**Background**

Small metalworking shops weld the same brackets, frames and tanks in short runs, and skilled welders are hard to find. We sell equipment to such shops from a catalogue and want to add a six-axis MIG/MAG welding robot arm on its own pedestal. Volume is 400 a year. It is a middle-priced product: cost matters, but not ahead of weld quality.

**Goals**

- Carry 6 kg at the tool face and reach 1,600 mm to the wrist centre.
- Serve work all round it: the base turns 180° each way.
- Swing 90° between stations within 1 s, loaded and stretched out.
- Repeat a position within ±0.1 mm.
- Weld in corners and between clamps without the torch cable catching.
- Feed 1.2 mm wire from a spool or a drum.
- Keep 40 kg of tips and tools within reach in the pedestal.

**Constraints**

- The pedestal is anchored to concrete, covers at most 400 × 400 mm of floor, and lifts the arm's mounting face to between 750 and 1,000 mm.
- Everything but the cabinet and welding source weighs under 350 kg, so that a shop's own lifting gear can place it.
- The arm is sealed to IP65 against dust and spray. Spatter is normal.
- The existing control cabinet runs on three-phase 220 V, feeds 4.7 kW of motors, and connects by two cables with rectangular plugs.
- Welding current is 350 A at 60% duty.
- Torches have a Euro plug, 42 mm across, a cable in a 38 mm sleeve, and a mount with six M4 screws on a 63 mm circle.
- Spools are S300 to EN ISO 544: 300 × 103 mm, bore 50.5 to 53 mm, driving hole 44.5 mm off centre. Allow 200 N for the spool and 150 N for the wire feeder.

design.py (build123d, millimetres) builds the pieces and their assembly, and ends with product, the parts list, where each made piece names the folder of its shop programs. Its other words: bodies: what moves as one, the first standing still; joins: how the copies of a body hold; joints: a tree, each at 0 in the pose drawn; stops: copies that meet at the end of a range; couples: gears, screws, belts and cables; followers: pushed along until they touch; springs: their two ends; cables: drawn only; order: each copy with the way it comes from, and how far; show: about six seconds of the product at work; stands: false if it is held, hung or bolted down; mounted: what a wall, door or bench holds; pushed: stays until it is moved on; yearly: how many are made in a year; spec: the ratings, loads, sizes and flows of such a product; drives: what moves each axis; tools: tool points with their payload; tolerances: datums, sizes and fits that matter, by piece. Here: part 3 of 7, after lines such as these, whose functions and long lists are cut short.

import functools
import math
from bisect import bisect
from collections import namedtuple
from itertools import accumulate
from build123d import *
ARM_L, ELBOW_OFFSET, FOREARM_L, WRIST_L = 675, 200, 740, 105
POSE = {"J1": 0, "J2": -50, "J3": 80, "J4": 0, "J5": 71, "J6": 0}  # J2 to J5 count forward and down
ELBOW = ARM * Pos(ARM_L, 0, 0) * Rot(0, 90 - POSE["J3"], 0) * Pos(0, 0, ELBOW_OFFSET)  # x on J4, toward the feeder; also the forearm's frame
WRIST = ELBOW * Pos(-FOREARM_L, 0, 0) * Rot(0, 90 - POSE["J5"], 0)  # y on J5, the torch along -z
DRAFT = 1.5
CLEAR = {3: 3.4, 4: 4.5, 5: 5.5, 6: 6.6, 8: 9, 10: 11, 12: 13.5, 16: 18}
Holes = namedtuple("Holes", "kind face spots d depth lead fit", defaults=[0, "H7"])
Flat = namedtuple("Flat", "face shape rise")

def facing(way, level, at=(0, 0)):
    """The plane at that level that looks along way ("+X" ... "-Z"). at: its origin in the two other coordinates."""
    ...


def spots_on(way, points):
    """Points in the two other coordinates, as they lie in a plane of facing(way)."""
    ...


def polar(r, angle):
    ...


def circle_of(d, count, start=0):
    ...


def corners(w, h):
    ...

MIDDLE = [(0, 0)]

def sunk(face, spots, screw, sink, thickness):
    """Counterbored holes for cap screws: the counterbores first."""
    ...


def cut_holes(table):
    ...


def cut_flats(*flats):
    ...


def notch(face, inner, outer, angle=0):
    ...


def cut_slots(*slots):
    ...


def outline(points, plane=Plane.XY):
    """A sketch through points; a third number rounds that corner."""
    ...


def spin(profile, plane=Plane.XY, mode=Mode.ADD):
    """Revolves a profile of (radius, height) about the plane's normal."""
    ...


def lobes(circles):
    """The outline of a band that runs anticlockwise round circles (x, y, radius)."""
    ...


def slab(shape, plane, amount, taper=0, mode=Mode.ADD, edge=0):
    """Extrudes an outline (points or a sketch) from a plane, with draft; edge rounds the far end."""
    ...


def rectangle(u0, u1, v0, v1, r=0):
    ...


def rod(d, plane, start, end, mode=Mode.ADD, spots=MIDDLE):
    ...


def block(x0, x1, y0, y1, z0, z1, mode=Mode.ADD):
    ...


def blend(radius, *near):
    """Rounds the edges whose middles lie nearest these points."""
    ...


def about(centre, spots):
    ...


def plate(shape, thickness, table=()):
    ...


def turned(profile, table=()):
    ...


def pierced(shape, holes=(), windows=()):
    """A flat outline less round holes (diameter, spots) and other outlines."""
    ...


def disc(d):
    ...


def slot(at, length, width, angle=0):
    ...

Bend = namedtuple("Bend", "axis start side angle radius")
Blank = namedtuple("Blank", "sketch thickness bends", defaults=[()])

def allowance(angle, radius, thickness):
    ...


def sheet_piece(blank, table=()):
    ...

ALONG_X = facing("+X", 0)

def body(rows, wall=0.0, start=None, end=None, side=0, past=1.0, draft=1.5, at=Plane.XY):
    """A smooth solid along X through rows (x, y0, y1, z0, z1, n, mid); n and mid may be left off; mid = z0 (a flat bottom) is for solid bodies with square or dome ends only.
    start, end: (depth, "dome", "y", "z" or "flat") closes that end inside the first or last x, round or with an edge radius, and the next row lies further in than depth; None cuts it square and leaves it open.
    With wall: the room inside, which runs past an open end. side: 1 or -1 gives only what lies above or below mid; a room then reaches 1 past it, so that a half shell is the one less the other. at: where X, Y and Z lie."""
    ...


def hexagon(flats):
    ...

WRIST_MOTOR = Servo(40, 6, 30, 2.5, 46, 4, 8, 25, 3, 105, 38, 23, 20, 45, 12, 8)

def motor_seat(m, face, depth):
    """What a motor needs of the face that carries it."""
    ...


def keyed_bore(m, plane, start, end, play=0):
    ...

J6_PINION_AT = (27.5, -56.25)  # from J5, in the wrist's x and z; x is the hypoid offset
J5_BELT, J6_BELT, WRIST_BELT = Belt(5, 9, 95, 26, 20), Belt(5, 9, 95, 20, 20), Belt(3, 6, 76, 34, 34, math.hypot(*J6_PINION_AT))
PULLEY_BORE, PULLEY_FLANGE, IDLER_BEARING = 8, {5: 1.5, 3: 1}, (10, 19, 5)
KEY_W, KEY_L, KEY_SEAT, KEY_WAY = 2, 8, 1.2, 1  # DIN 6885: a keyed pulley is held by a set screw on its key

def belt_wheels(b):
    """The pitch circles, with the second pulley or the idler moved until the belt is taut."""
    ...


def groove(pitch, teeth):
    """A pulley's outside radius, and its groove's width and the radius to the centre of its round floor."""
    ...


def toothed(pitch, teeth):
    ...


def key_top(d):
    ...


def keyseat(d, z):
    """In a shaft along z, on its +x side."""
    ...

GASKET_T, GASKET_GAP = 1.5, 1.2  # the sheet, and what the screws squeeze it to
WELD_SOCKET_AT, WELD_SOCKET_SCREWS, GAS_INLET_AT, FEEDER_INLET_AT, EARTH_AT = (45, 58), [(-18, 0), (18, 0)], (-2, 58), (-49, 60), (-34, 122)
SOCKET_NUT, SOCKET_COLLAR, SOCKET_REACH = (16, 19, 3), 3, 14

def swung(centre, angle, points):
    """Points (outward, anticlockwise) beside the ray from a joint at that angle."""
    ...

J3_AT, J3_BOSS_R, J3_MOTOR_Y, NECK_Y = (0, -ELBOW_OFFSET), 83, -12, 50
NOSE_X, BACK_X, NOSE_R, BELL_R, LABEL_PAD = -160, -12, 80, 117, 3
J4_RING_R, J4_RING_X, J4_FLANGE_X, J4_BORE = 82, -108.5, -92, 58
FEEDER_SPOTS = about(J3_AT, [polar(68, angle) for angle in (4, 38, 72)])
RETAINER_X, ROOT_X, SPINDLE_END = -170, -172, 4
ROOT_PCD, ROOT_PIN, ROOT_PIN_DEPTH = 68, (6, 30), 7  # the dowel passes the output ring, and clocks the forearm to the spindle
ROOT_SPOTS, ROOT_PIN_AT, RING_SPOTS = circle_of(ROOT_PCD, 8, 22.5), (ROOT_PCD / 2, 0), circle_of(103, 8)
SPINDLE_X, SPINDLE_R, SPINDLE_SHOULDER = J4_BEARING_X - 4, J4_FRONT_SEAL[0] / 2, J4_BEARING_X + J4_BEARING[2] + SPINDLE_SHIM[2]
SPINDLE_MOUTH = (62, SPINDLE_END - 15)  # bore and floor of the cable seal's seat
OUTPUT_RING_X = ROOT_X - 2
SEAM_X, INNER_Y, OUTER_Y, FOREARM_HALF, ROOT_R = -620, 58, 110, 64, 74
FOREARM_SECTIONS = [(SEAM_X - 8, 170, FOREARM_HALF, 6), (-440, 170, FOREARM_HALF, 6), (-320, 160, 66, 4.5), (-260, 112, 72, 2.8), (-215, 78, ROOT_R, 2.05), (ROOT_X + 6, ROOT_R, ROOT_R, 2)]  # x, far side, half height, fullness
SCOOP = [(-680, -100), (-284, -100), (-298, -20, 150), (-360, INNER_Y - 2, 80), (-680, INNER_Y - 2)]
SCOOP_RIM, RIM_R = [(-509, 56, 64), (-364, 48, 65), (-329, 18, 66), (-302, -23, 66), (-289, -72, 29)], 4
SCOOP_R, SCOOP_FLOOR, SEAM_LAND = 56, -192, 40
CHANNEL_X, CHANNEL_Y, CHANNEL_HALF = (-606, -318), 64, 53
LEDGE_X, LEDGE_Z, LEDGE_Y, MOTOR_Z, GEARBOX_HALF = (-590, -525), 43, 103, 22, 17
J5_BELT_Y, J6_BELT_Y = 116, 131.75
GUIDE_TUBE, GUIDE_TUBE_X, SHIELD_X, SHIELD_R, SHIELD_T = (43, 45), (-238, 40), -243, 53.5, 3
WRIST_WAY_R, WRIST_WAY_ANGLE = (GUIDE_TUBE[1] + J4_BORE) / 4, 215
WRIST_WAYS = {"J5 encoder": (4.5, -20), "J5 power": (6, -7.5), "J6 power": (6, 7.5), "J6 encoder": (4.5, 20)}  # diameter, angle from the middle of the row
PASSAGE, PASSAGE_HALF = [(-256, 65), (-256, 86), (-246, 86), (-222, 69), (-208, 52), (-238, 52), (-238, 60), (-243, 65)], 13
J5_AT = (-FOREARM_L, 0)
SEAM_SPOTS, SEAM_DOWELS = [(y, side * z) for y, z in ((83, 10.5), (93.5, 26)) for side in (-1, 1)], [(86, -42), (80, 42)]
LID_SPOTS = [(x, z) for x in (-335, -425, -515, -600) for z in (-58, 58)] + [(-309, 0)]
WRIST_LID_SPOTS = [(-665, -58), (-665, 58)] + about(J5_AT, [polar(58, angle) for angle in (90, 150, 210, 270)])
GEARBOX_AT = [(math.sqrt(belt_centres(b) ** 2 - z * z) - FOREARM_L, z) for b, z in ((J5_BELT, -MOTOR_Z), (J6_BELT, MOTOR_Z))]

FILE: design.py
GEARBOX_PLACES = [ELBOW * facing("+Y", LEDGE_Y, at).location for at in GEARBOX_AT]
SLOT_SPOTS = [(-11, 26), (11, 26)]
LEDGE_TAPS = Holes("tap", facing("+Y", LEDGE_Y), spots_on("+Y", [(x + u, z + math.copysign(v, z)) for x, z in GEARBOX_AT for u, v in SLOT_SPOTS]), 4, 12)
ROOT_FLAT = Holes("flat", facing("-X", SCOOP_FLOOR), MIDDLE, 82, 2)
ROOT_SCREWS = Holes("drill", facing("+X", OUTPUT_RING_X), ROOT_SPOTS, CLEAR[6], OUTPUT_RING_X - SCOOP_FLOOR - ROOT_FLAT.depth)
SHIELD_TAPS = ROOT_SCREWS._replace(kind="tap", spots=circle_of(ROOT_PCD, 4)[1:], d=4)
ROOT_NOTCH = notch(facing("+X", ROOT_X), NOSE_R - 8, NOSE_R)
FOREARM_HOLES = [
    Holes("tap", facing("-X", SEAM_X), spots_on("-X", SEAM_SPOTS), 6, CHANNEL_X[0] - SEAM_X), LEDGE_TAPS,
    Holes("seat", facing("+X", ROOT_X), MIDDLE, 2 * SPINDLE_R, ROOT_X - OUTPUT_RING_X, 0.5), ROOT_SCREWS, SHIELD_TAPS,
    Holes("ream", ROOT_SCREWS.face, [ROOT_PIN_AT], ROOT_PIN[0], 10),
    Holes("ream", facing("-X", SEAM_X), spots_on("-X", SEAM_DOWELS), 6, CHANNEL_X[0] - SEAM_X),
    Holes("tap", facing("+Y", OUTER_Y), spots_on("+Y", LID_SPOTS), 4, 9),
]


@functools.cache
def forearm_skin():
    with BuildPart() as skin:
        add(body([(x, -ROOT_R, far, -half, half, n, 0) for x, far, half, n in FOREARM_SECTIONS]))
        block(SEAM_X, ROOT_X, -100, OUTER_Y, -100, 100, Mode.INTERSECT)
    return skin.part


@functools.cache
def forearm_scoop():
    """The open side, where the torch cable runs."""
    with BuildPart() as scoop:
        slab(SCOOP, Plane.XY.offset(-100), 200)
        spin([(0, -470), (SCOOP_R - 2, -470), (SCOOP_R, -300), (SCOOP_R - 2, SCOOP_FLOOR, 8), (J4_BORE / 2, SCOOP_FLOOR), (J4_BORE / 2, ROOT_X + 45), (0, ROOT_X + 45)], ALONG_X)
        blend(RIM_R, (-292, -SCOOP_R, 0))
    return scoop.part


@functools.cache
def forearm_shell():
    with BuildPart() as shell:
        add(forearm_skin())
        add(forearm_scoop(), mode=Mode.SUBTRACT)
        blend(RIM_R, *[(x, y, side * z) for x, y, z in SCOOP_RIM for side in (1, -1)])
    return shell.part


@functools.cache
def forearm_channel():
    """: the room of the wrist motors."""
    with BuildPart() as channel:
        slab(rectangle(*CHANNEL_X, -CHANNEL_HALF, CHANNEL_HALF, 6), facing("+Y", CHANNEL_Y), OUTER_Y - CHANNEL_Y + 30)
        loft([outline(rectangle(CHANNEL_Y + 1, OUTER_Y - 11, -48, 48, 8), facing("+X", CHANNEL_X[1] - 5)), outline(rectangle(CHANNEL_Y + 1, 88, -26, 26, 8), facing("+X", -250))], ruled=True)
        slab(PASSAGE, Plane.XY.offset(-PASSAGE_HALF), 2 * PASSAGE_HALF)
        for side in (1, -1):
            slab(rectangle(*LEDGE_X, side * LEDGE_Z, side * (CHANNEL_HALF + 6), 4), facing("+Y", CHANNEL_Y), LEDGE_Y + 2 - CHANNEL_Y, mode=Mode.SUBTRACT)
    return channel.part


LEDGE_FLAT = Flat(facing("+Y", LEDGE_Y), rectangle(LEDGE_X[0] - 8, LEDGE_X[1] + 8, -CHANNEL_HALF + 0.3, CHANNEL_HALF - 0.3, 6.5), 3)
SEAM_FLAT = Flat(facing("-Y", INNER_Y), rectangle(SEAM_X - 14, SEAM_X + SEAM_LAND, -78, 78, 11), 3)


def make_forearm():
    with BuildPart() as forearm:
        add(forearm_shell())
        add(forearm_channel(), mode=Mode.SUBTRACT)
        cut_flats(LEDGE_FLAT, SEAM_FLAT)
        cut_holes([*FOREARM_HOLES, ROOT_FLAT])
        cut_slots(ROOT_NOTCH)
    return forearm.part


GUIDE_TUBE_END = [(GUIDE_TUBE[0] / 2, 0.4), (GUIDE_TUBE[0] / 2 + 0.4, 0), (GUIDE_TUBE[1] / 2 - 0.2, 0), (GUIDE_TUBE[1] / 2, 0.2)]
GUIDE_TUBE_PROFILE = [(r, GUIDE_TUBE_X[0] + x) for r, x in GUIDE_TUBE_END] + [(r, GUIDE_TUBE_X[1] - x) for r, x in GUIDE_TUBE_END[::-1]]
GUIDE_POST = (4, 7, SCOOP_FLOOR + ROOT_FLAT.depth - SHIELD_X - SHIELD_T, 8)
SHIELD_SCREWS = Holes("drill", facing("-Z", SHIELD_X), SHIELD_TAPS.spots, CLEAR[4], SHIELD_T)
SHIELD_HUB, SHIELD_SEAT = (25.5, GUIDE_TUBE_X[0] + 9), GUIDE_TUBE[1] / 2 + 0.1  # the seat leaves room for retaining compound
SHIELD_PROFILE = [(GUIDE_TUBE[0] / 2, SHIELD_X, 4), (SHIELD_R, SHIELD_X), (SHIELD_R, SHIELD_X + SHIELD_T), (SHIELD_HUB[0], SHIELD_X + SHIELD_T, 1), SHIELD_HUB,
                  (SHIELD_SEAT + 0.5, SHIELD_HUB[1]), (SHIELD_SEAT, SHIELD_HUB[1] - 0.5), (SHIELD_SEAT, GUIDE_TUBE_X[0]), (GUIDE_TUBE[0] / 2, GUIDE_TUBE_X[0])]


def make_guide_flange():
    """Its z is the elbow's x. Its rim is bedded in sealant."""
    return turned(SHIELD_PROFILE, [SHIELD_SCREWS])


def make_guide_tube():
    return turned(GUIDE_TUBE_PROFILE)


def make_forearm_cable_seal():
    """A split ring in the spindle's mouth."""
    bore, r = GUIDE_TUBE[1] / 2 - 0.3, SPINDLE_MOUTH[0] / 2 + 0.6
    ways = [Holes("drill", facing("+Z", 3), [polar(WRIST_WAY_R, WRIST_WAY_ANGLE + angle)], d, 18) for d, angle in WRIST_WAYS.values()]
    return turned([(bore, 3), (r + 3, 3, 1.5), (r + 3, 0), (r, 0), (r, -12), (r - 0.8, -13.5), (bore, -13.5)], ways)


# Bevel gearbox: z along the output from its mounting face, the motor toward +x
GEARBOX_FLANGE, GEARBOX_SPOTS, GEARBOX_BOSS = 32, corners(30, 26), 18
GEARBOX_MOTOR = facing("-X", GEARBOX_FLANGE, (0, -GEARBOX_HALF))
GEARBOX_TAPS = [Holes("tap", facing("+Z", 0), GEARBOX_SPOTS, 4, 8), *motor_seat(WRIST_MOTOR, facing("+X", GEARBOX_FLANGE, (0, -GEARBOX_HALF)), 9)]
GEARBOX_PLATE_T = 3


@functools.cache
def make_gearbox_case():
    with BuildPart() as case:
        block(-20, 20, -19, 19, -2 * GEARBOX_HALF, 0)
        slab(rectangle(-20, 20, -20, 20, 3), GEARBOX_MOTOR, GEARBOX_FLANGE - 20)
        rod(GEARBOX_BOSS, Plane.XY, 0, GEARBOX_PLATE_T)
        spin([(0, -29.1), (5.1, -29.1), (5.1, -7.1), (7.1, -7.1), (7.1, -2.9), (5.1, -2.9), (5.1, GEARBOX_PLATE_T), (0, GEARBOX_PLATE_T)], mode=Mode.SUBTRACT)
        spin([(0, 0), (7.1, 0), (7.1, 9.9), (9.1, 9.9), (9.1, 14.1), (7.1, 14.1), (7.1, GEARBOX_FLANGE), (0, GEARBOX_FLANGE)], GEARBOX_MOTOR, Mode.SUBTRACT)
        cut_holes(GEARBOX_TAPS)
    return case.part


@functools.cache
def make_gearbox_input():
    with BuildPart() as sleeve:
        spin([(0, 5), (7, 5), (7, 10), (9, 10), (9, 14), (7, 14), (7, 26.5), (0, 26.5)])
        keyed_bore(WRIST_MOTOR, Plane.XY, 5, WRIST_MOTOR.reach + 0.5)
    return sleeve.part


@functools.cache
def make_gearbox_output():
    r, end = PULLEY_BORE / 2, 36
    with BuildPart() as shaft:
        spin([(0, -29), (5, -29), (5, -7), (7, -7), (7, -3), (5, -3), (5, 5), (r, 5), (r, end - 0.5), (r - 0.5, end), (0, end)])
        block(0, key_top(PULLEY_BORE), -KEY_W / 2, KEY_W / 2, 8, end - 2)
    return shaft.part


def make_gearbox_plate():
    """Its slots set the belt's tension."""
    return plate(pierced(rectangle(-19.5, 19.5, -19, 30.5, 2), [(CLEAR[4], GEARBOX_SPOTS), (GEARBOX_BOSS + 0.2, MIDDLE)], [slot(at, 8.5, CLEAR[4]) for at in SLOT_SPOTS]), GEARBOX_PLATE_T)


LID_Y, LID_FLANGE, LID_TOP, LID_WALL, LID_END, DOME_HALF = OUTER_Y + GASKET_GAP, 5, 147, 4, -302, 53
LID_SCREWS = Holes("drill", facing("+Z", LID_FLANGE), spots_on("+Y", LID_SPOTS + WRIST_LID_SPOTS), CLEAR[4], LID_FLANGE)
LID_PLACE = ELBOW * facing("+Y", LID_Y).location


def lid_outline(half, end, r):
    return lobes([(-FOREARM_L, 0, half), (end - r, r - half, r), (end - r, half - r, r)])


@functools.cache
def lid_skin():
    with BuildPart() as skin:
        slab(lid_outline(FOREARM_HALF - 1, LID_END, 22), Plane.XY, LID_FLANGE, 3)
        slab(lid_outline(DOME_HALF, LID_END - 13, 24), Plane.XY.offset(LID_FLANGE), LID_TOP - LID_Y - LID_FLANGE, 8, edge=9)
    return skin.part


@functools.cache
def lid_room():
    with BuildPart() as room:
        slab(lid_outline(DOME_HALF - LID_WALL + 1, LID_END - 16, 21), Plane.XY.offset(-2.5), LID_TOP - LID_Y - LID_WALL + 2.5, 7, edge=6)
    return room.part


def make_forearm_cover():
    with BuildPart() as cover:
        add(lid_skin())
        add(lid_room(), mode=Mode.SUBTRACT)
        cut_holes([LID_SCREWS])
    return cover.part


def make_forearm_gasket():
    return plate(pierced(lid_outline(FOREARM_HALF, LID_END + 1, 22), [(CLEAR[4], LID_SCREWS.spots)], [lid_outline(DOME_HALF - 1, LID_END - 14, 22)]), GASKET_T)


# ---------------------------------------------------------------- J5: strain wave reducer, size 20, its seat on z = 0 and its output up
WAVE_OD = 95  # flange diameter
WAVE_FT = 8  # flange thickness
WAVE_PCD = 84  # flange bolt circle
WAVE_N = 12  # flange screws
WAVE_HOLE = 3.5  # flange screw holes
WAVE_BODY = 74  # body diameter below and above the flange, h7 below
WAVE_DEPTH = 25.5  # body below the seat
WAVE_OUTZ = 19  # output face above the seat
WAVE_L = 51.5  # length of the hollow shaft, which is the length over all
WAVE_BORE = 21  # free bore for cables
WAVE_SHAFT = 26  # shaft diameter at the output
WAVE_OUTD = 62  # output face diameter
WAVE_OPCD = 46  # output bolt circle
WAVE_ON = 8  # output threads
WAVE_OM = 4  # output thread
WAVE_IND = 34  # input end diameter, h7
WAVE_IPCD = 27.5  # input bolt circle
WAVE_IM = 3  # input threads, six, for a pulley or rotor

def make_wave_housing():
    up = (Align.CENTER, Align.CENTER, Align.MIN)
    with BuildPart() as case:
        with Locations((0, 0, -WAVE_DEPTH)):
            Cylinder(WAVE_BODY / 2, WAVE_DEPTH + WAVE_OUTZ - 1, align=up)
        chamfer(case.edges().filter_by(GeomType.CIRCLE), 0.8)
        Cylinder(WAVE_OD / 2, WAVE_FT, align=up)
        with Locations((0, 0, WAVE_FT)):
            with PolarLocations(WAVE_PCD / 2, WAVE_N):
                Hole(WAVE_HOLE / 2, WAVE_FT)
        with BuildSketch(Plane.XY.offset(0.2 * WAVE_DEPTH - WAVE_DEPTH)):  # joint of the input cover
            Circle(WAVE_BODY / 2 + 1)
            Circle(WAVE_BODY / 2 - 0.4, mode=Mode.SUBTRACT)
        extrude(amount=0.5, mode=Mode.SUBTRACT)
        with Locations((0, 0, -WAVE_DEPTH)):
            with PolarLocations(0.43 * WAVE_BODY, 6, start_angle=30):  # sunk screws of the cover
                Cylinder(0.035 * WAVE_BODY, 4, mode=Mode.SUBTRACT)
        with Locations((0, 0, 2)):  # the output turns in here, on its rollers
            Cylinder(WAVE_OUTD / 2 + 0.45, WAVE_OUTZ, align=up, mode=Mode.SUBTRACT)
        Hole(WAVE_SHAFT / 2 + 0.45)
    return case.part


def make_wave_output():
    with BuildPart() as disc:
        with Locations((0, 0, 2.3)):
            Cylinder(WAVE_OUTD / 2, WAVE_OUTZ - 2.3, align=(Align.CENTER, Align.CENTER, Align.MIN))
        chamfer(disc.edges().filter_by(GeomType.CIRCLE), 0.5)
        with Locations((0, 0, WAVE_OUTZ)):
            with PolarLocations(WAVE_OPCD / 2, WAVE_ON):
                Hole(WAVE_OM / 2, 1.5 * WAVE_OM)
            Cylinder(WAVE_SHAFT / 2 + 2.5, 2, mode=Mode.SUBTRACT)  # seat of the shaft's seal
        Hole(WAVE_SHAFT / 2 + 0.45)
    return disc.part


def make_wave_input_shaft():
    low, up = WAVE_OUTZ + 1 - WAVE_L, (Align.CENTER, Align.CENTER, Align.MIN)
    with BuildPart() as shaft:
        with Locations((0, 0, low)):
            Cylinder(WAVE_SHAFT / 2, WAVE_L, align=up)
            Cylinder(WAVE_IND / 2, -WAVE_DEPTH - 0.4 - low, align=up)
        with Locations((0, 0, low)):
            with PolarLocations(WAVE_IPCD / 2, 6):
                Cylinder(WAVE_IM / 2, 9, mode=Mode.SUBTRACT)
        Hole(WAVE_BORE / 2)
        chamfer(shaft.faces().sort_by(Axis.Z)[0].edges().sort_by(SortBy.RADIUS)[-2], 0.5)  # the mouth that takes the pulley's pilot
        chamfer(shaft.faces().sort_by(Axis.Z)[-1].edges(), 0.5)
    return shaft.part


WAVE_SEAT_Y, WAVE_PILOT, WAVE_END = 76, WAVE_SHAFT + 5, WAVE_OUTZ + 1 - WAVE_L
WAVE_SPOTS, WAVE_OUT_SPOTS, WAVE_IN_SPOTS = circle_of(WAVE_PCD, WAVE_N), circle_of(WAVE_OPCD, WAVE_ON), circle_of(WAVE_IPCD, 6)
WAVE_SCREWS = Holes("drill", facing("+Z", WAVE_FT), WAVE_SPOTS, WAVE_HOLE, WAVE_FT)
WAVE_OUT_TAPS, WAVE_IN_TAPS = Holes("tap", facing("+Z", WAVE_OUTZ), WAVE_OUT_SPOTS, WAVE_OM, 6), Holes("tap", facing("-Z", WAVE_END), WAVE_IN_SPOTS, WAVE_IM, 4.5)
J5_UNIT = ELBOW * facing("-Y", WAVE_SEAT_Y, J5_AT).location
J5_OUTPUT = WRIST * facing("-Y", WAVE_SEAT_Y).location

SEAM_WALL, POCKET_X, ACCESS_D, ACCESS_PLUG_L = 22, -686, 10.5, 6  # the seam screws and their driver pass through the nose, before the reducer is fitted
WRIST_POCKET, WRIST_POCKET_Y = rectangle(POCKET_X, SEAM_X - SEAM_WALL, -50, 50, 11), CHANNEL_Y + 2
SEAM_SCREWS = Holes("drill", facing("+X", SEAM_X), SEAM_SPOTS, CLEAR[6], SEAM_WALL)
ACCESS_HOLES = Holes("drill", facing("-X", -FOREARM_L - FOREARM_HALF), SEAM_SPOTS, ACCESS_D, POCKET_X + FOREARM_L + FOREARM_HALF)
SEAM_GAP = 1.5  # the seam shows as a groove, with a notch at each edge to prise it apart
SEAM_FACE = rectangle(INNER_Y + SEAM_GAP, OUTER_Y + 1, SEAM_GAP - FOREARM_HALF, FOREARM_HALF - SEAM_GAP)
PRISE_NOTCHES = [Flat(facing("-Y", INNER_Y + 4), rectangle(SEAM_X - 8, SEAM_X + 6, side * 44, side * (FOREARM_HALF + 6), 4.5), 4) for side in (1, -1)]
J5_NOTCH_ANGLE = 165
HOUSING_NOTCH = notch(facing("-Y", INNER_Y, J5_AT), FOREARM_HALF - 6, FOREARM_HALF + 2, J5_NOTCH_ANGLE - 90 + POSE["J5"])
WRIST_HOUSING_HOLES = [
    Holes("flat", facing("-Y", INNER_Y, J5_AT), MIDDLE, WAVE_OD + 2, WAVE_SEAT_Y - INNER_Y),
    Holes("seat", facing("-Y", WAVE_SEAT_Y, J5_AT), MIDDLE, WAVE_BODY, OUTER_Y - WAVE_SEAT_Y, 0.5),
    Holes("tap", facing("-Y", WAVE_SEAT_Y, J5_AT), WAVE_SPOTS, 3, 10),
    Holes("tap", facing("+Y", OUTER_Y), spots_on("+Y", WRIST_LID_SPOTS), 4, 9),
    SEAM_SCREWS, Holes("ream", facing("+X", SEAM_X), SEAM_DOWELS, 6, 10),
]


def wrist_housing_outline():
    with BuildSketch() as shape:
        with BuildLine():
            Polyline((-FOREARM_L, -FOREARM_HALF), (SEAM_X, -FOREARM_HALF), (SEAM_X, FOREARM_HALF), (-FOREARM_L, FOREARM_HALF))
            ThreePointArc((-FOREARM_L, FOREARM_HALF), (-FOREARM_L - FOREARM_HALF, 0), (-FOREARM_L, -FOREARM_HALF))
        make_face()
    return shape.sketch


def make_wrist_housing():
    with BuildPart() as housing:
        slab(wrist_housing_outline(), facing("+Y", INNER_Y), OUTER_Y - INNER_Y)
        slab(WRIST_POCKET, facing("+Y", WRIST_POCKET_Y), OUTER_Y, mode=Mode.SUBTRACT)
        slab(pierced(disc(4 * OUTER_Y), windows=[SEAM_FACE]), facing("+X", SEAM_X), -SEAM_GAP, mode=Mode.SUBTRACT)
        cut_flats(*PRISE_NOTCHES)
        cut_holes([*WRIST_HOUSING_HOLES, ACCESS_HOLES])
        cut_slots(HOUSING_NOTCH)
    return housing.part


# The J5 pulley carries the outer bearing of the J6 shaft; its z = 0 is the belt's middle
SMALL_BEARING, SMALL_SEAT = (8, 16, 5), 16.03  # the seats leave room for retaining compound
PULLEY_FOOT, PULLEY_TOP, PULLEY_RIM = WAVE_SEAT_Y - WAVE_END - J5_BELT_Y, 6.5, 24
PULLEY_SCREWS = sunk(facing("+Z", PULLEY_TOP), WAVE_IN_SPOTS, 3, 7, PULLEY_TOP - PULLEY_FOOT)
PULLEY_BEARING_Z = PULLEY_TOP - 1.5 - SMALL_BEARING[2]
PULLEY_PROFILE = [(6.5, PULLEY_TOP), (groove(J5_BELT.pitch, J5_BELT.first)[0], PULLEY_TOP), (groove(J5_BELT.pitch, J5_BELT.first)[0], -5.5), (PULLEY_RIM, -5.5), (PULLEY_RIM, PULLEY_FOOT), (WAVE_BORE / 2, PULLEY_FOOT),
                  (WAVE_BORE / 2, PULLEY_FOOT - 2.5), (WAVE_BORE / 2 - 0.5, PULLEY_FOOT - 3), (SMALL_BEARING[1] / 2 + 0.5, PULLEY_FOOT - 3), (SMALL_SEAT / 2, PULLEY_FOOT - 2.5), (SMALL_SEAT / 2, PULLEY_TOP - 1.5), (6.5, PULLEY_TOP - 1.5)]


def make_j5_pulley():
    with BuildPart() as pulley:
        spin(PULLEY_PROFILE)
        slab(pierced(disc(2 * PULLEY_RIM + 2), windows=[toothed(J5_BELT.pitch, J5_BELT.first)]), Plane.XY.offset(-5.5), 15, mode=Mode.SUBTRACT)
        cut_holes(PULLEY_SCREWS)
    return pulley.part


# ---------------------------------------------------------------- wrist, in the frame WRIST
DISC_R, DISC_Y, BACK_Y, ADAPTER_T, DISH_R, DISH_Y = 62, 25, 51, 6, 43, 29
J6_R, J6_TOP, J6_BOTTOM = 54, -44, -90
J6_BEARING, J6_BEARING_Z, J6_SEAL, J6_TOP_SEAL, J6_TOP_SEAL_Z = (60, 90, 13), -88, (75, 85, 5), (48, 55, 4), -50
# The J6 hypoid set, 1 and 50 teeth, has an offset of a third of the ring's diameter. Both gears are drawn to their pitch surfaces
# Their teeth stand one addendum beyond that, and the ring's web and the wrist's bores leave room for them
J6_RING_R, J6_FACE_R, J6_RING_Z, J6_ADDENDUM, J6_TIP_ROOM, J6_TEETH_Y = 42, 34, -63, 1.25, 0.75, (20, 33)
J6_PINION_R, J6_PINION_ANGLE = J6_PINION_AT[1] - J6_RING_Z, math.degrees(math.atan2(*J6_PINION_AT[::-1]))
J6_CEILING, J6_WEB_Z = [J6_RING_Z + side * (J6_ADDENDUM + J6_TIP_ROOM) for side in (1, -1)]
BELT_FLOOR, PINION_FLOOR, WRIST_BELT_Y, PINION_BOSS, PINION_POCKET = 40, 42.5, 46.75, 25, 37
# The J6 pinion is carried on both sides of its teeth. The double row bearing takes its thrust both ways. It sits in a boss inside the pulley, where a ring nut clamps it on a picked shim that sets the pinion's depth;
# another shim, under the ring gear, sets the backlash
THRUST_BEARING, NOSE_BEARING, NOSE_BEARING_Y, THRUST_SHIM, J6_SHIM = (7, 19, 10), (4, 8, 8), -32, (17, 18.8, 0.5), (60.1, 69, 1)
RING_NUT_D, RING_NUT_KEY, RING_NUT_T = 20, 14, 3
THRUST_TOP = BACK_Y - RING_NUT_T
THRUST_Y = THRUST_TOP - THRUST_BEARING[2]
# A bell mouth snaps over the ring gear's sleeve and turns with the torch, so that the torch cable bends over plastic and meets no steel edge
MOUTH_D, MOUTH_R, MOUTH_Z, MOUTH_BEAD = 55, 4.5, -40.5, (0.4, -43.5, -42)  # the bead: height, from, to
MOUTH_ROOM = Holes("flat", facing("+Z", J6_TOP + 9.5), MIDDLE, MOUTH_D + 2, 10)
# The belt's idler is a ball bearing on an eccentric bush, which is turned by a pin until the belt is taut and then screwed fast
THROW, IDLER_Y = 2.5, WRIST_BELT_Y - WRIST_BELT.width / 2
IDLER_AT, IDLER_SCREW_AT = swung((0, 0), J6_PINION_ANGLE, about(belt_wheels(WRIST_BELT)[2], [(0, 0), (THROW, 0)]))
IDLER_TAP = Holes("tap", facing("+Y", BELT_FLOOR, IDLER_SCREW_AT), MIDDLE, 3, 8.5)
J6_PORTS = [Holes("tap", facing(way, side * (J6_R + 1), (12, J6_PINION_AT[1])), MIDDLE, 5, 10) for way, side in (("+X", 1), ("-X", -1))]  # grease inlet at the mesh, and outlet
J6_GREASE_WAYS = [Holes("drill", port.face, MIDDLE, 4.2, 31) for port in J6_PORTS]
RIM_SPOTS, RIM_DOWELS = [polar(54, angle) for angle in range(-30, 211, 30)], [polar(54, 15), polar(54, 135)]
J6_RETAINER_SPOTS, J6_NOTCH_ANGLE = [polar(49.5, angle) for angle in range(-60, 241, 20)], 30
J6_BAND_R, J6_BAND_Z = J6_R - 1, -76  # the housing steps in to the retainer's size
RIM_SCREWS = sunk(facing("-Y", DISC_Y), RIM_SPOTS, 4, 6, BACK_Y - DISC_Y)
WRIST_BELT_PLACE = WRIST * facing("-Y", WRIST_BELT_Y).location * Rot(0, 0, J6_PINION_ANGLE)
PINION_FACE = facing("+Y", BACK_Y, J6_PINION_AT)
WRIST_HOLES = [
    *RIM_SCREWS,
    Holes("ream", facing("+Y", BACK_Y), spots_on("+Y", RIM_DOWELS), 4, 7),
    Holes("seat", facing("+Y", BELT_FLOOR), MIDDLE, SMALL_SEAT, SMALL_BEARING[2] + 0.5),  # this bearing floats
    Holes("flat", facing("+Y", BELT_FLOOR), MIDDLE, 13, SMALL_BEARING[2] + 1.5),
    Holes("seat", PINION_FACE, MIDDLE, THRUST_BEARING[1], BACK_Y - THRUST_Y + THRUST_SHIM[2]),
    Holes("port", PINION_FACE, MIDDLE, RING_NUT_D, RING_NUT_T + 2),
    Holes("flat", PINION_FACE, MIDDLE, 2 * (J6_PINION_R + J6_ADDENDUM) + 1, BACK_Y - J6_TEETH_Y[0] + 1),
    Holes("flat", facing("+Y", J6_TEETH_Y[0] - 1, J6_PINION_AT), MIDDLE, 11, J6_TEETH_Y[0] - 1 - NOSE_BEARING_Y),
    Holes("ream", facing("+Y", NOSE_BEARING_Y, J6_PINION_AT), MIDDLE, NOSE_BEARING[1] - 0.02, NOSE_BEARING[2], fit="JS6"),  # this is 8 R6, which a drawn cup needs in aluminium
    IDLER_TAP,
    Holes("seat", facing("-Z", J6_BOTTOM), MIDDLE, J6_BEARING[1], J6_BEARING_Z + J6_BEARING[2] - J6_BOTTOM, 0.5),
    Holes("flat", facing("-Z", J6_BEARING_Z + J6_BEARING[2]), MIDDLE, 2 * J6_RING_R + 1, J6_CEILING - J6_BEARING_Z - J6_BEARING[2]),
    Holes("flat", facing("-Z", J6_CEILING), MIDDLE, J6_TOP_SEAL[1] + 2, J6_TOP_SEAL_Z - J6_CEILING),
    Holes("seat", facing("-Z", J6_TOP_SEAL_Z), MIDDLE, J6_TOP_SEAL[1], J6_TOP_SEAL[2], 0.5),
    Holes("flat", facing("-Z", J6_TOP_SEAL_Z + J6_TOP_SEAL[2]), MIDDLE, J6_TOP_SEAL[0] + 1, 4.5),
    Holes("tap", facing("-Z", J6_BOTTOM), J6_RETAINER_SPOTS, 3, 8),
]


def belt_pocket():
    return lobes([(x, -z, r) for x, z, r in ((0, 0, 28), (*J6_PINION_AT, PINION_POCKET / 2))])


def pulley_pocket():
    """Deeper, for the wrist pulley and the idler."""
    return lobes([(x, -z, r) for x, z, r in ((0, 0, 28), (*polar(28, J6_PINION_ANGLE), 21.5), (*IDLER_SCREW_AT, IDLER_BEARING[1] / 2 + THROW + 1))])


def j6_band():
    with BuildSketch() as band:
        with BuildLine(mode=Mode.PRIVATE):
            arc = CenterArc((0, 0), J6_BAND_R + 7, -10, 200)
        SlotArc(arc, 14)
    return Flat(facing("-Z", J6_BAND_Z), band.sketch, J6_BAND_Z - J6_BOTTOM)


def wrist_back():
    """The adapter plate's outline, in x and z."""
    return lobes([(0, 0, DISC_R), (-J6_R + 7, J6_BOTTOM + 8, 8), (J6_R - 7, J6_BOTTOM + 8, 8)])


@functools.cache
def wrist_skin():
    back = facing("-Y", BACK_Y)
    with BuildPart() as skin:
        slab([(J6_R + 1, BACK_Y), (-J6_R - 1, BACK_Y), (-J6_R + 0.5, -J6_R, J6_R - 1), (J6_R - 0.5, -J6_R, J6_R - 1)], Plane.XY.offset(J6_BOTTOM), 60)
        split(bisect_by=Plane((0, -J6_R, J6_TOP), z_dir=(0, -0.025, 1)), keep=Keep.BOTTOM)
        slab(lobes([(0, 0, DISC_R), (-J6_R + 7, J6_BOTTOM + 12, 8), (J6_R - 7, J6_BOTTOM + 12, 8)]), back, BACK_Y - DISC_Y, DRAFT, edge=2)
        spin([(0, BACK_Y - DISH_Y), (DISH_R - 3, BACK_Y - DISH_Y, 3), (DISH_R, BACK_Y - DISC_Y + 0.5), (0, BACK_Y - DISC_Y + 0.5)], back, Mode.SUBTRACT)
    return skin.part


def make_wrist_body():
    with BuildPart() as wrist:
        add(wrist_skin())
        slab(belt_pocket(), facing("+Y", PINION_FLOOR), BACK_Y - PINION_FLOOR, mode=Mode.SUBTRACT)
        slab(pulley_pocket(), facing("+Y", BELT_FLOOR), BACK_Y - BELT_FLOOR, mode=Mode.SUBTRACT)
        rod(PINION_BOSS, PINION_FACE, PINION_FLOOR - BACK_Y, 0)
        cut_flats(j6_band())
        cut_holes([*WRIST_HOLES, MOUTH_ROOM, *J6_PORTS, *J6_GREASE_WAYS])
    return wrist.part


# The adapter plate's z = 0 looks toward the reducer
ADAPTER_PLACE = WRIST * facing("-Y", BACK_Y + ADAPTER_T).location
ADAPTER_TURN = J6_PINION_ANGLE + 27  # the belt runs between the screws' heads
ADAPTER_SCREWS = sunk(facing("+Z", ADAPTER_T), circle_of(WAVE_OPCD, WAVE_ON, ADAPTER_TURN), WAVE_OM, 3, ADAPTER_T)
ADAPTER_SPIGOT, ADAPTER_NOTCH = 0.8, notch(facing("-Z", 0), DISC_R - 4, DISC_R + 2, -J5_NOTCH_ANGLE)
ADAPTER_HOLES = [
    *ADAPTER_SCREWS,
    Holes("drill", facing("+Z", ADAPTER_T), MIDDLE, WAVE_SHAFT + 2, ADAPTER_T + ADAPTER_SPIGOT),
    Holes("flat", facing("+Z", ADAPTER_T), MIDDLE, 36, 1),  # rooms for the two pulleys and for the pinion's screw
    Holes("flat", facing("+Z", ADAPTER_T), [J6_PINION_AT], 34, 3.5),
    Holes("flat", facing("+Z", ADAPTER_T - 3.5), [J6_PINION_AT], 10, 1),
    Holes("tap", facing("+Z", ADAPTER_T), RIM_SPOTS, 4, ADAPTER_T),
    Holes("ream", facing("+Z", ADAPTER_T), RIM_DOWELS, 4, ADAPTER_T),
]


def make_adapter_plate():
    with BuildPart() as adapter:
        slab(wrist_back(), Plane.XY, ADAPTER_T)
        rod(WAVE_PILOT, Plane.XY, -ADAPTER_SPIGOT, 0)
        cut_holes(ADAPTER_HOLES)
        cut_slots(ADAPTER_NOTCH)
    return adapter.part


# Shafts along the wrist's y
J6_SHAFT_STEPS = (BELT_FLOOR - SMALL_BEARING[2], WRIST_BELT_Y + 4.75, J5_BELT_Y + PULLEY_BEARING_Z, J6_BELT_Y + 7)
J6_SHAFT_PROFILE = [(0, J6_SHAFT_STEPS[0]), (3.6, J6_SHAFT_STEPS[0]), (4, J6_SHAFT_STEPS[0] + 0.4), (4, J6_SHAFT_STEPS[1]), (5.25, J6_SHAFT_STEPS[1]), (5.25, J6_SHAFT_STEPS[2]), (4, J6_SHAFT_STEPS[2]),
                    (4, J6_SHAFT_STEPS[3] - 0.4), (3.6, J6_SHAFT_STEPS[3]), (0, J6_SHAFT_STEPS[3])]
J6_KEYSEATS = [keyseat(PULLEY_BORE, y) for y in (WRIST_BELT_Y, J6_BELT_Y)]
PULLEY_SPACER, PULLEY_SHIM = (PULLEY_BORE, 10.5, 4), (PULLEY_BORE, 10.5, 2)
# The pinion's pulley is a cup over the bearing's boss. It drives through a hexagon, and a screw clamps it and the bearing against the pinion's shoulder
CUP_Y, CUP_WEB_Y, CUP_SEAT_Y, CUP_HEXAGON, CUP_WASHER = (PINION_FLOOR + 0.5, BACK_Y + 3), BACK_Y + 0.5, BACK_Y + 1, 6, (4.3, 9, 0.8)
CUP_R, CUP_HUB, CUP_NOSE = groove(WRIST_BELT.pitch, WRIST_BELT.second)[0], 13, (10.5, THRUST_TOP + 0.5)
CUP_BACK_D, CUP_TEETH_Y = 28.5, WRIST_BELT_Y + WRIST_BELT.width / 2 + 0.5  # the teeth end just past the belt, and the back lies under their roots
CUP_SINK = Holes("flat", facing("+Z", CUP_Y[1]), MIDDLE, CUP_WASHER[1] + 0.5, CUP_Y[1] - CUP_SEAT_Y)
PINION_TAP = Holes("tap", facing("+Z", CUP_SEAT_Y - 0.3), MIDDLE, 4, 9)


def make_j6_shaft():
    with BuildPart() as shaft:
        spin(J6_SHAFT_PROFILE)
        cut_slots(*J6_KEYSEATS)
    return shaft.part


def make_j6_pinion():
    r, nose, tip, pitch, (toe, heel) = THRUST_BEARING[0] / 2, NOSE_BEARING[0] / 2 - 0.02, NOSE_BEARING_Y - NOSE_BEARING[2] + 0.5, J6_PINION_R - 0.2, J6_TEETH_Y
    with BuildPart() as pinion:
        spin([(0, tip), (nose - 0.4, tip), (nose, tip + 0.8), (nose, NOSE_BEARING_Y + 1), (3, NOSE_BEARING_Y + 3), (3, toe - 10), (4.5, toe), (pitch, toe), (pitch, heel), (5, heel + 2), (5, THRUST_Y), (r, THRUST_Y),
              (r, THRUST_TOP - 0.3), (0, THRUST_TOP - 0.3)])
        slab(hexagon(CUP_HEXAGON - 0.08), PINION_TAP.face, THRUST_TOP - CUP_SEAT_Y)
        cut_holes([PINION_TAP])
    return pinion.part


def make_pinion_pulley():
    bore, (nose, step) = PINION_BOSS / 2 + 0.5, CUP_NOSE
    with BuildPart() as pulley:
        slab(toothed(WRIST_BELT.pitch, WRIST_BELT.second), Plane.XY.offset(CUP_Y[0]), CUP_TEETH_Y - CUP_Y[0])
        rod(CUP_BACK_D, Plane.XY, CUP_TEETH_Y, CUP_Y[1])
        spin([(0, CUP_Y[0]), (bore, CUP_Y[0]), (bore, CUP_WEB_Y), (CUP_HUB / 2, CUP_WEB_Y), (CUP_HUB / 2, step), (nose / 2, step), (nose / 2, THRUST_TOP), (0, THRUST_TOP)], mode=Mode.SUBTRACT)
        slab(hexagon(CUP_HEXAGON), CUP_SINK.face, THRUST_TOP - CUP_Y[1], mode=Mode.SUBTRACT)
        cut_holes([CUP_SINK])
    return pulley.part


def make_ring_nut():
    """Threaded outside, and turned with a hexagon key."""
    return plate(pierced(disc(RING_NUT_D), windows=[hexagon(RING_NUT_KEY)]), RING_NUT_T)


IDLER_SHOULDER = IDLER_Y - BELT_FLOOR
IDLER_TOP = IDLER_SHOULDER + IDLER_BEARING[2] + 0.25
IDLER_PROFILE = [(0, 0), (6, 0), (6, IDLER_SHOULDER), (IDLER_BEARING[0] / 2, IDLER_SHOULDER), (IDLER_BEARING[0] / 2, IDLER_TOP - 0.3), (IDLER_BEARING[0] / 2 - 0.3, IDLER_TOP), (0, IDLER_TOP)]
IDLER_HOLES = [Holes("drill", facing("+Z", IDLER_TOP), [(THROW, 0)], 3.2, IDLER_TOP), Holes("drill", facing("+Z", IDLER_TOP), [(-THROW, 0)], 2, 4)]


def make_idler_bush():
    return turned(IDLER_PROFILE, IDLER_HOLES)


# Round pieces on J6
WRIST_BORE, FLANGE_SPIGOT, FLANGE_SPOTS, FLANGE_DOWEL = 45, 55, circle_of(63, 6), [polar(31.5, 30)]
J6_GEAR_SPOTS, J6_GEAR_SEAT = circle_of(54, 6, 30), J6_BEARING_Z + J6_BEARING[2] + J6_SHIM[2]
J6_GEAR_SCREWS = sunk(facing("+Z", J6_WEB_Z), J6_GEAR_SPOTS, 3, 3, J6_WEB_Z - J6_GEAR_SEAT)
FLANGE_HOLES = [Holes("tap", facing("+Z", J6_GEAR_SEAT - 0.5), J6_GEAR_SPOTS, 3, 11), Holes("tap", facing("-Z", -WRIST_L), FLANGE_SPOTS, 4, 10.5), Holes("ream", facing("-Z", -WRIST_L), spots_on("-Z", FLANGE_DOWEL), 4, 6)]
FLANGE_PROFILE = [(WRIST_BORE / 2, J6_GEAR_SEAT + 3), (23.7, J6_GEAR_SEAT + 3), (24, J6_GEAR_SEAT + 2.7), (24, J6_GEAR_SEAT - 0.5), (J6_BEARING[0] / 2 - 0.3, J6_GEAR_SEAT - 0.5), (J6_BEARING[0] / 2, J6_GEAR_SEAT - 0.8),
                  (J6_BEARING[0] / 2, J6_BEARING_Z), (34.5, J6_BEARING_Z), (34.5, J6_BEARING_Z - 1), (J6_SEAL[0] / 2, J6_BEARING_Z - 1), (J6_SEAL[0] / 2, 1 - WRIST_L), (J6_SEAL[0] / 2 - 0.5, -WRIST_L),
                  (FLANGE_SPIGOT / 2, -WRIST_L), (FLANGE_SPIGOT / 2, -WRIST_L - 3.5), (FLANGE_SPIGOT / 2 - 0.5, -WRIST_L - 4), (WRIST_BORE / 2 + 0.5, -WRIST_L - 4), (WRIST_BORE / 2, -WRIST_L - 3.5)]
J6_RETAINER_Z = J6_BOTTOM - 6
J6_RETAINER_SCREWS = Holes("drill", facing("-Z", J6_RETAINER_Z), J6_RETAINER_SPOTS, CLEAR[3], J6_BOTTOM - J6_RETAINER_Z)
J6_NOTCH = notch(J6_RETAINER_SCREWS.face, J6_BAND_R - 6, J6_BAND_R + 2, -J6_NOTCH_ANGLE)
J6_RETAINER_PROFILE = [(J6_SEAL[1] / 2 + 0.3, J6_RETAINER_Z), (J6_BAND_R - 0.5, J6_RETAINER_Z), (J6_BAND_R, J6_RETAINER_Z + 0.5), (J6_BAND_R, J6_BOTTOM - 0.2), (J6_BEARING[1] / 2 - 0.04, J6_BOTTOM - 0.2), (J6_BEARING[1] / 2 - 0.04, J6_BEARING_Z - 0.3),
                       (J6_BEARING[1] / 2 - 0.3, J6_BEARING_Z), (40, J6_BEARING_Z), (40, J6_RETAINER_Z + J6_SEAL[2]), (J6_SEAL[1] / 2, J6_RETAINER_Z + J6_SEAL[2]), (J6_SEAL[1] / 2, J6_RETAINER_Z + 0.3)]


def make_tool_flange():
    return turned(FLANGE_PROFILE, FLANGE_HOLES)


def make_j6_retainer():
    with BuildPart() as retainer:
        spin(J6_RETAINER_PROFILE)
        cut_holes([J6_RETAINER_SCREWS])
        cut_slots(J6_NOTCH)
    return retainer.part


def make_j6_ring_gear():
    """With the sleeve that the upper seal runs on."""
    r, seat, (bead, low, high) = J6_TOP_SEAL[0] / 2, J6_GEAR_SEAT, MOUTH_BEAD
    return turned([(r, seat), (34.5, seat), (34.5, seat + 0.7), (J6_RING_R, seat + 0.7), (J6_RING_R, J6_RING_Z), (J6_FACE_R, J6_RING_Z), (J6_FACE_R, J6_WEB_Z), (r, J6_WEB_Z),
                   (r, low - 1), (r - bead, low), (r - bead, high), (r, high), (r, MOUTH_Z - 1), (r - 0.5, MOUTH_Z), (WRIST_BORE / 2, MOUTH_Z), (WRIST_BORE / 2, seat + 3.3), (r, seat + 3.3)], J6_GEAR_SCREWS)


def make_bell_mouth():
    r, top, (bead, low, high) = J6_TOP_SEAL[0] / 2, MOUTH_Z + MOUTH_R + 0.5, MOUTH_BEAD
    bore = WRIST_BORE / 2 - 0.5
    return turned([(bore, MOUTH_Z), (r, MOUTH_Z), (r, high), (r - bead, high), (r - bead, low), (r, J6_TOP), (MOUTH_D / 2, J6_TOP), (MOUTH_D / 2, top, 0.8), (bore, top, MOUTH_R)])


# ---------------------------------------------------------------- torch
ADAPTER_R, SKIRT_Z, MOUNT_Z, NECK_Z, NOZZLE_Z, TORCH_END = 42, -98, -143, -266, -393, -461
MOUNT_SPOTS = circle_of(63, 6, 30)
TORCH_SCREWS = sunk(facing("-Z", MOUNT_Z), FLANGE_SPOTS, 4, -WRIST_L - MOUNT_Z - 8, -WRIST_L - MOUNT_Z)
TORCH_ADAPTER_HOLES = [*TORCH_SCREWS, Holes("tap", facing("-Z", MOUNT_Z), MOUNT_SPOTS, 4, 11), Holes("drill", facing("+Z", -WRIST_L), FLANGE_DOWEL, 4.2, 6)]
TORCH_ADAPTER_PROFILE = [(WRIST_BORE / 2, MOUNT_Z), (ADAPTER_R - 0.5, MOUNT_Z), (ADAPTER_R, MOUNT_Z + 0.5), (ADAPTER_R, SKIRT_Z - 0.5), (ADAPTER_R - 0.5, SKIRT_Z), (38.5, SKIRT_Z), (38.5, -WRIST_L),
                         (FLANGE_SPIGOT / 2 + 0.4, -WRIST_L), (FLANGE_SPIGOT / 2, -WRIST_L - 0.4), (FLANGE_SPIGOT / 2, -WRIST_L - 4.5), (WRIST_BORE / 2, -WRIST_L - 4.5)]
TORCH_NOTCH = notch(facing("+Z", SKIRT_Z), ADAPTER_R - 6, ADAPTER_R + 2, J6_NOTCH_ANGLE)
TORCH_RINGS, TORCH_RING_DEPTH = [(z, z + 2) for z in (-112, -126)], 0.6
MOUNT_SCREWS = Holes("drill", facing("-Z", MOUNT_Z - 8), MOUNT_SPOTS, CLEAR[4], 8)
NECK_THREAD, NOZZLE_THREAD, HOLDER_THREAD, TIP_THREAD = (14, NECK_Z + 15, NECK_Z), (18, NOZZLE_Z, NOZZLE_Z - 10), (10, NOZZLE_Z - 2, NOZZLE_Z - 12), (6, TORCH_END + 34, TORCH_END + 28)  # d, from, to
# The torch cable ends in a pin that plugs into the mount, and a set screw under the boot holds it by its groove. Torch and cable are drawn out together, the Euro plug through J4 and J6
CABLE_PIN_D, CABLE_PIN_Z, CABLE_GROOVE, FERRULE_D, FERRULE_TOP = 22, (MOUNT_Z - 33, MOUNT_Z + 3), (20, 6), 40, MOUNT_Z + 28
CABLE_SCREW = Holes("tap", facing("+X", 26, (0, MOUNT_Z - 23)), MIDDLE, 6, 16)


def make_torch_adapter():
    with BuildPart() as adapter:
        spin(TORCH_ADAPTER_PROFILE)
        for ring in TORCH_RINGS:
            spin(rectangle(ADAPTER_R - TORCH_RING_DEPTH, ADAPTER_R + 1, *ring), mode=Mode.SUBTRACT)
        cut_holes(TORCH_ADAPTER_HOLES)
        cut_slots(TORCH_NOTCH)
    return adapter.part


def make_torch_mount():
    z, r = MOUNT_Z, WRIST_BORE / 2
    return turned([(4, CABLE_PIN_Z[0]), *[(CABLE_PIN_D / 2, end) for end in CABLE_PIN_Z], (r - 0.5, z + 3), (r, z + 2.5), (r, z), (43, z), (43, z - 8), (39.5, z - 8), (39.5, z - 12), (40.5, z - 12), (39.5, z - 16),
                   (37, z - 16), (37, z - 8), (26, z - 8), (26, z - 68), (13, NECK_Z + 12), (13, NECK_Z), (NECK_THREAD[0] / 2, NECK_Z), (NECK_THREAD[0] / 2, NECK_THREAD[1] + 1), (4, NECK_THREAD[1] + 1)],
                  [MOUNT_SCREWS, CABLE_SCREW])


def make_torch_cable_end():
    r, (tip, root), (floor, width), z = CABLE_PIN_D / 2, CABLE_PIN_Z, CABLE_GROOVE, CABLE_SCREW.face.origin.Z
    return turned([(4, tip), (r - 1, tip), (r, tip + 1), (r, z - width / 2), (floor / 2, z - width / 2), (floor / 2, z + width / 2), (r, z + width / 2), (r, root), (FERRULE_D / 2, root), (FERRULE_D / 2, FERRULE_TOP, 1), (4, FERRULE_TOP)])


def make_torch_boot():
    top = MOUNT_Z - 8
    ribs = [p for z in (top - 6, top - 17) for p in ((43, z), (44, z - 1), (44, z - 3), (43, z - 4))]
    return turned([(39.5, top), (43, top), *ribs, (43, top - 30, 5), (33, top - 40, 2), (33, top - 64, 3), (27.5, top - 69, 2), (25.5, top - 86, 2), (21.5, top - 89, 1), (18.5, NECK_Z + 2, 2),
                   (13.3, NECK_Z + 2), (13.3, NECK_Z + 10), (16, NECK_Z + 15), (24.5, top - 66), (30.5, top - 61), (30.5, top - 39), (40.6, top - 28), (40.6, top - 4), (39.5, top - 4)])


def make_torch_neck():
    r = NECK_THREAD[0] / 2
    return turned([(3, NECK_THREAD[1]), (r, NECK_THREAD[1]), (r, NECK_Z), (8, NECK_Z), (8, NOZZLE_Z + 14), (10, NOZZLE_Z + 13), (10, NOZZLE_Z), (NOZZLE_THREAD[0] / 2, NOZZLE_Z), (NOZZLE_THREAD[0] / 2, HOLDER_THREAD[2]),
                   (HOLDER_THREAD[0] / 2, HOLDER_THREAD[2]), (HOLDER_THREAD[0] / 2, HOLDER_THREAD[1] + 1), (3, HOLDER_THREAD[1] + 1)])


def make_tip_holder():
    r = HOLDER_THREAD[0] / 2
    with BuildPart() as holder:
        spin([(2.5, HOLDER_THREAD[1]), (r, HOLDER_THREAD[1]), (r, HOLDER_THREAD[2]), (7, HOLDER_THREAD[2]), (7, TORCH_END + 38), (5, TIP_THREAD[2]), (3, TIP_THREAD[2]), (3, TIP_THREAD[1] + 1), (2.5, TIP_THREAD[1] + 1)])
        for plane in (facing(way, 0, (0, TORCH_END + 46)) for way in ("+X", "+Y")):  # gas holes
            rod(2.5, plane, -8, 8, Mode.SUBTRACT)
    return holder.part


def make_contact_tip():
    return turned([(0.7, TIP_THREAD[1]), (3, TIP_THREAD[1]), (3, TIP_THREAD[2]), (4, TIP_THREAD[2]), (4, TORCH_END + 9), (2.5, TORCH_END + 2), (0.7, TORCH_END + 2)])


def make_nozzle():
    r = NOZZLE_THREAD[0] / 2
    return turned([(r, NOZZLE_Z), (12, NOZZLE_Z), (14, NOZZLE_Z - 4), (14, TORCH_END + 24), (11.5, TORCH_END), (9, TORCH_END), (11, TORCH_END + 24), (11, NOZZLE_THREAD[2] - 3), (r, NOZZLE_THREAD[2])])


# ---------------------------------------------------------------- wire feeder, in the frame ELBOW
FEEDER_X, FEEDER_Y, FEEDER_Z = (165, 355), (-108, 32), (-78, 75)
FEEDER_PLATE_T, FEEDER_PLATE_R, FRAME_T, HOOD_T = 10, 12, 4, 1.5
HOOD_KNEE, HOOD_SLOPE = 30, 52
FEEDER_SHELF_X, FEEDER_SHELF_W = (145, 250), 78  # the shelf starts well ahead of the eye, and its inside corner is rounded
SHELF_SPOTS = [(x, y) for x in (188, 232) for y in (-46, -76)]
HOOD_SPOTS = [(x, z) for x in (FEEDER_X[0] + 14.5, FEEDER_X[1] - 14.5) for z in (-34, 18)]  # the lower screws stand high, so that their tabs clear the frame's bends
KNOB_SPOTS = [(180, 18), (308, 18)]
DRIVE_AT, DRIVE_D, DRIVE_END, DRIVE_SPOTS = (-55, 13), 76, 425, [(x, y) for x in (272, 318) for y in (-58, -28)]
EURO_SPOTS, SUPPLY_AT, VALVE_AT = [(0, -25), (0, 25)], (-50, -42), (-42, 2)
FEEDER_SOCKET_AT, GLAND_AT = (2, -50), (232, 6)  # in the front wall, and in the floor
ROLL_X, ROLL_D, WIRE_D, ROLL_GROOVE, PINCH = 290, 30, 1.2, 1.15, 0.05  # the wire stands out of its 90 degree groove, and the sprung roll bites into it
# The wire is live, so the drive stands on an insulating plate, its screws sit in insulating bushes, and its motor passes the wall with air all round
DRIVE_FOOT, INSULATOR_T, BUSH_D, BUSH_L, BUSH_HEAD, AIR_GAP = (260, 330, -68, -18), 4, 8, 7, (14, 2.5), 2
DRIVE_Z = FEEDER_Z[0] + FRAME_T + INSULATOR_T
EYE_AT, EYE_D = (180, -132), 34
FEEDER_BRACKET_PLACE = ELBOW * facing("-Y", J3_MOTOR_Y).location
FRAME_PLACE = ELBOW * Pos(0, 0, FEEDER_Z[0])
HOOD_PLACE = ELBOW * facing("+Y", FEEDER_Y[0] - HOOD_T).location
DOOR_PLACE = ELBOW * facing("-Y", FEEDER_Y[1] + HOOD_T).location
FRONT_WALL, REAR_WALL = ELBOW * facing("-X", FEEDER_X[0]).location, ELBOW * facing("+X", FEEDER_X[1]).location
SHELF_TAPS = Holes("tap", facing("+Y", FEEDER_Z[0]), [(x, y - J3_MOTOR_Y) for x, y in SHELF_SPOTS], 6, FEEDER_PLATE_T)
FEEDER_BRACKET_HOLES = [SHELF_TAPS, *[Holes("drill", facing("+Z", FEEDER_PLATE_T), spots, d, FEEDER_PLATE_T) for d, spots in ((CLEAR[8], FEEDER_SPOTS), (EYE_D, [EYE_AT]))]]


def feeder_bracket_blank():
    start = FEEDER_Z[0] - FEEDER_PLATE_T - FEEDER_PLATE_R
    end = start + allowance(90, FEEDER_PLATE_R, FEEDER_PLATE_T) + FEEDER_SHELF_W - FEEDER_PLATE_T - FEEDER_PLATE_R
    (x0, x1), edge = FEEDER_SHELF_X, start - 8
    shape = [(6, -154, 5), (44, -154, 3), (44, -190, 6), (56, -210, 6), (80, -210, 8), (98, -183, 15), (182, -181, 15), (x1, edge, 6), (x1, end, 8), (x0, end, 8), (x0, edge, 6), (70, edge, 30), (6, -122, 8)]
    return Blank(outline(shape), FEEDER_PLATE_T, [Bend("Y", start, 1, 90, FEEDER_PLATE_R)])


def make_feeder_bracket():
    return sheet_piece(feeder_bracket_blank(), FEEDER_BRACKET_HOLES)


def make_bracket_grommet():
    r, t = EYE_D / 2, FEEDER_PLATE_T
    return turned([(r - 3, -3, 2), (r + 4, -3, 2), (r + 4, 0), (r, 0), (r, t), (r + 4, t), (r + 4, t + 3, 2), (r - 3, t + 3, 2)])


def wall_spots(way, spots):
    """Places (y, z) or (x, z) on the feeder's walls, in the frame's own height."""
    return spots_on(way, [(y, z - FEEDER_Z[0]) for y, z in spots])


FRAME_TAPS = [
    Holes("tap", facing("-X", FEEDER_X[0]), wall_spots("-X", EURO_SPOTS + about(SUPPLY_AT, WELD_SOCKET_SCREWS)), 4, FRAME_T),
    Holes("tap", facing("-Y", FEEDER_Y[0]), wall_spots("-Y", HOOD_SPOTS), 4, FRAME_T),
    Holes("tap", facing("+Y", FEEDER_Y[1]), wall_spots("+Y", HOOD_SPOTS), 4, FRAME_T),
]


def feeder_frame_blank():
    t, bend = FRAME_T, allowance(90, FRAME_T, FRAME_T)
    (x0, x1), (y0, y1) = (FEEDER_X[0] + 2 * t, FEEDER_X[1] - 2 * t), (FEEDER_Y[0] + 2 * t, FEEDER_Y[1] - 2 * t)
    top, slope = FEEDER_Z[1] - HOOD_T - 1, math.tan(math.radians(HOOD_SLOPE))
    tab = lambda y, out: [(y - out, -52, 0.5), (y + out * (bend + 1), -52), (y + out * (bend + 16), -40, 2), (y + out * (bend + 16), 26, 2), (y - out, 26, 0.5)]
    wall = [*tab(y0, -1), (y0 + 1, HOOD_KNEE + 4), (y0 + 1 + (top - HOOD_KNEE - 4) * slope, top, 3), (y1 - 1, top, 3), *tab(y1, 1)[::-1]]
    front = lambda points: [(x0 - bend - (z - FEEDER_Z[0] - 2 * t), y, *r) for y, z, *r in points]
    rear = lambda points: [(x1 + bend + (z - FEEDER_Z[0] - 2 * t), y, *r) for y, z, *r in points]
    holes = [(CLEAR[6], SHELF_SPOTS), (BUSH_D + 0.2, DRIVE_SPOTS), (22, front([SUPPLY_AT])), (24, front(MIDDLE)), (10.5, front([VALVE_AT])), (SOCKET_NUT[0] + 0.5, front([FEEDER_SOCKET_AT])),
             (DRIVE_D + 2 * AIR_GAP, rear([DRIVE_AT])), (12.5, rear(MIDDLE) + [GLAND_AT])]
    return Blank(pierced(front(wall) + rear(wall)[::-1], holes), t, [Bend("Y", y0, -1, 90, t), Bend("Y", y1, 1, 90, t), Bend("X", x0, -1, 90, t), Bend("X", x1, 1, 90, t)])


def make_feeder_frame():
    return sheet_piece(feeder_frame_blank(), FRAME_TAPS)

VENTS = [(x + 17 * i, 10 - 9 * j) for x in (201, 297) for i in range(3) for j in range(5)]


def feeder_hood_blank():
    """Its v runs down the feeder's side."""
    t, r = HOOD_T, 2
    back = lambda angle: (r + t) * math.tan(math.radians(angle / 2))
    slant = (FEEDER_Z[1] - HOOD_KNEE) / math.cos(math.radians(HOOD_SLOPE))
    first = back(HOOD_SLOPE) - HOOD_KNEE
    second = first - allowance(HOOD_SLOPE, r, t) - slant + back(HOOD_SLOPE) + back(90 - HOOD_SLOPE)
    ridge = FEEDER_Y[0] - t + slant * math.sin(math.radians(HOOD_SLOPE)) + back(90 - HOOD_SLOPE)
    on_top = lambda y: second - allowance(90 - HOOD_SLOPE, r, t) - (y - ridge)
    shape = rectangle(FEEDER_X[0], FEEDER_X[1] + 3, on_top(FEEDER_Y[1] + t), -FEEDER_Z[0], 2)
    holes = [(CLEAR[4], spots_on("+Y", HOOD_SPOTS) + [(x, on_top(y)) for x, y in KNOB_SPOTS])]
    return Blank(pierced(shape, holes, [slot(at, 13, 3.5) for at in spots_on("+Y", VENTS)]), t, [Bend("Y", second, -1, 90 - HOOD_SLOPE, r), Bend("Y", first, -1, HOOD_SLOPE, r)])


def make_feeder_hood():
    return sheet_piece(feeder_hood_blank())


def make_feeder_door():
    return plate(pierced(rectangle(*FEEDER_X, FEEDER_Z[0], FEEDER_Z[1] - HOOD_T - 0.5, 2), [(CLEAR[4], HOOD_SPOTS)]), HOOD_T)


KNOB_TAP = Holes("tap", facing("-Z", 0), MIDDLE, 4, 10)


@functools.cache
def make_hood_knob():
    return turned([(0, 0), (6, 0), (6, 6), (9, 8), (9, 20, 2), (0, 20)], [KNOB_TAP])


DRIVE_TAPS = Holes("tap", facing("-Z", DRIVE_Z), spots_on("-Z", DRIVE_SPOTS), 5, 12)
ROLL_AT, PRESSURE_AT = (ROLL_X, ROLL_GROOVE - ROLL_D / 2 - WIRE_D / math.sqrt(2)), (ROLL_X, (ROLL_D + WIRE_D) / 2 - PINCH)
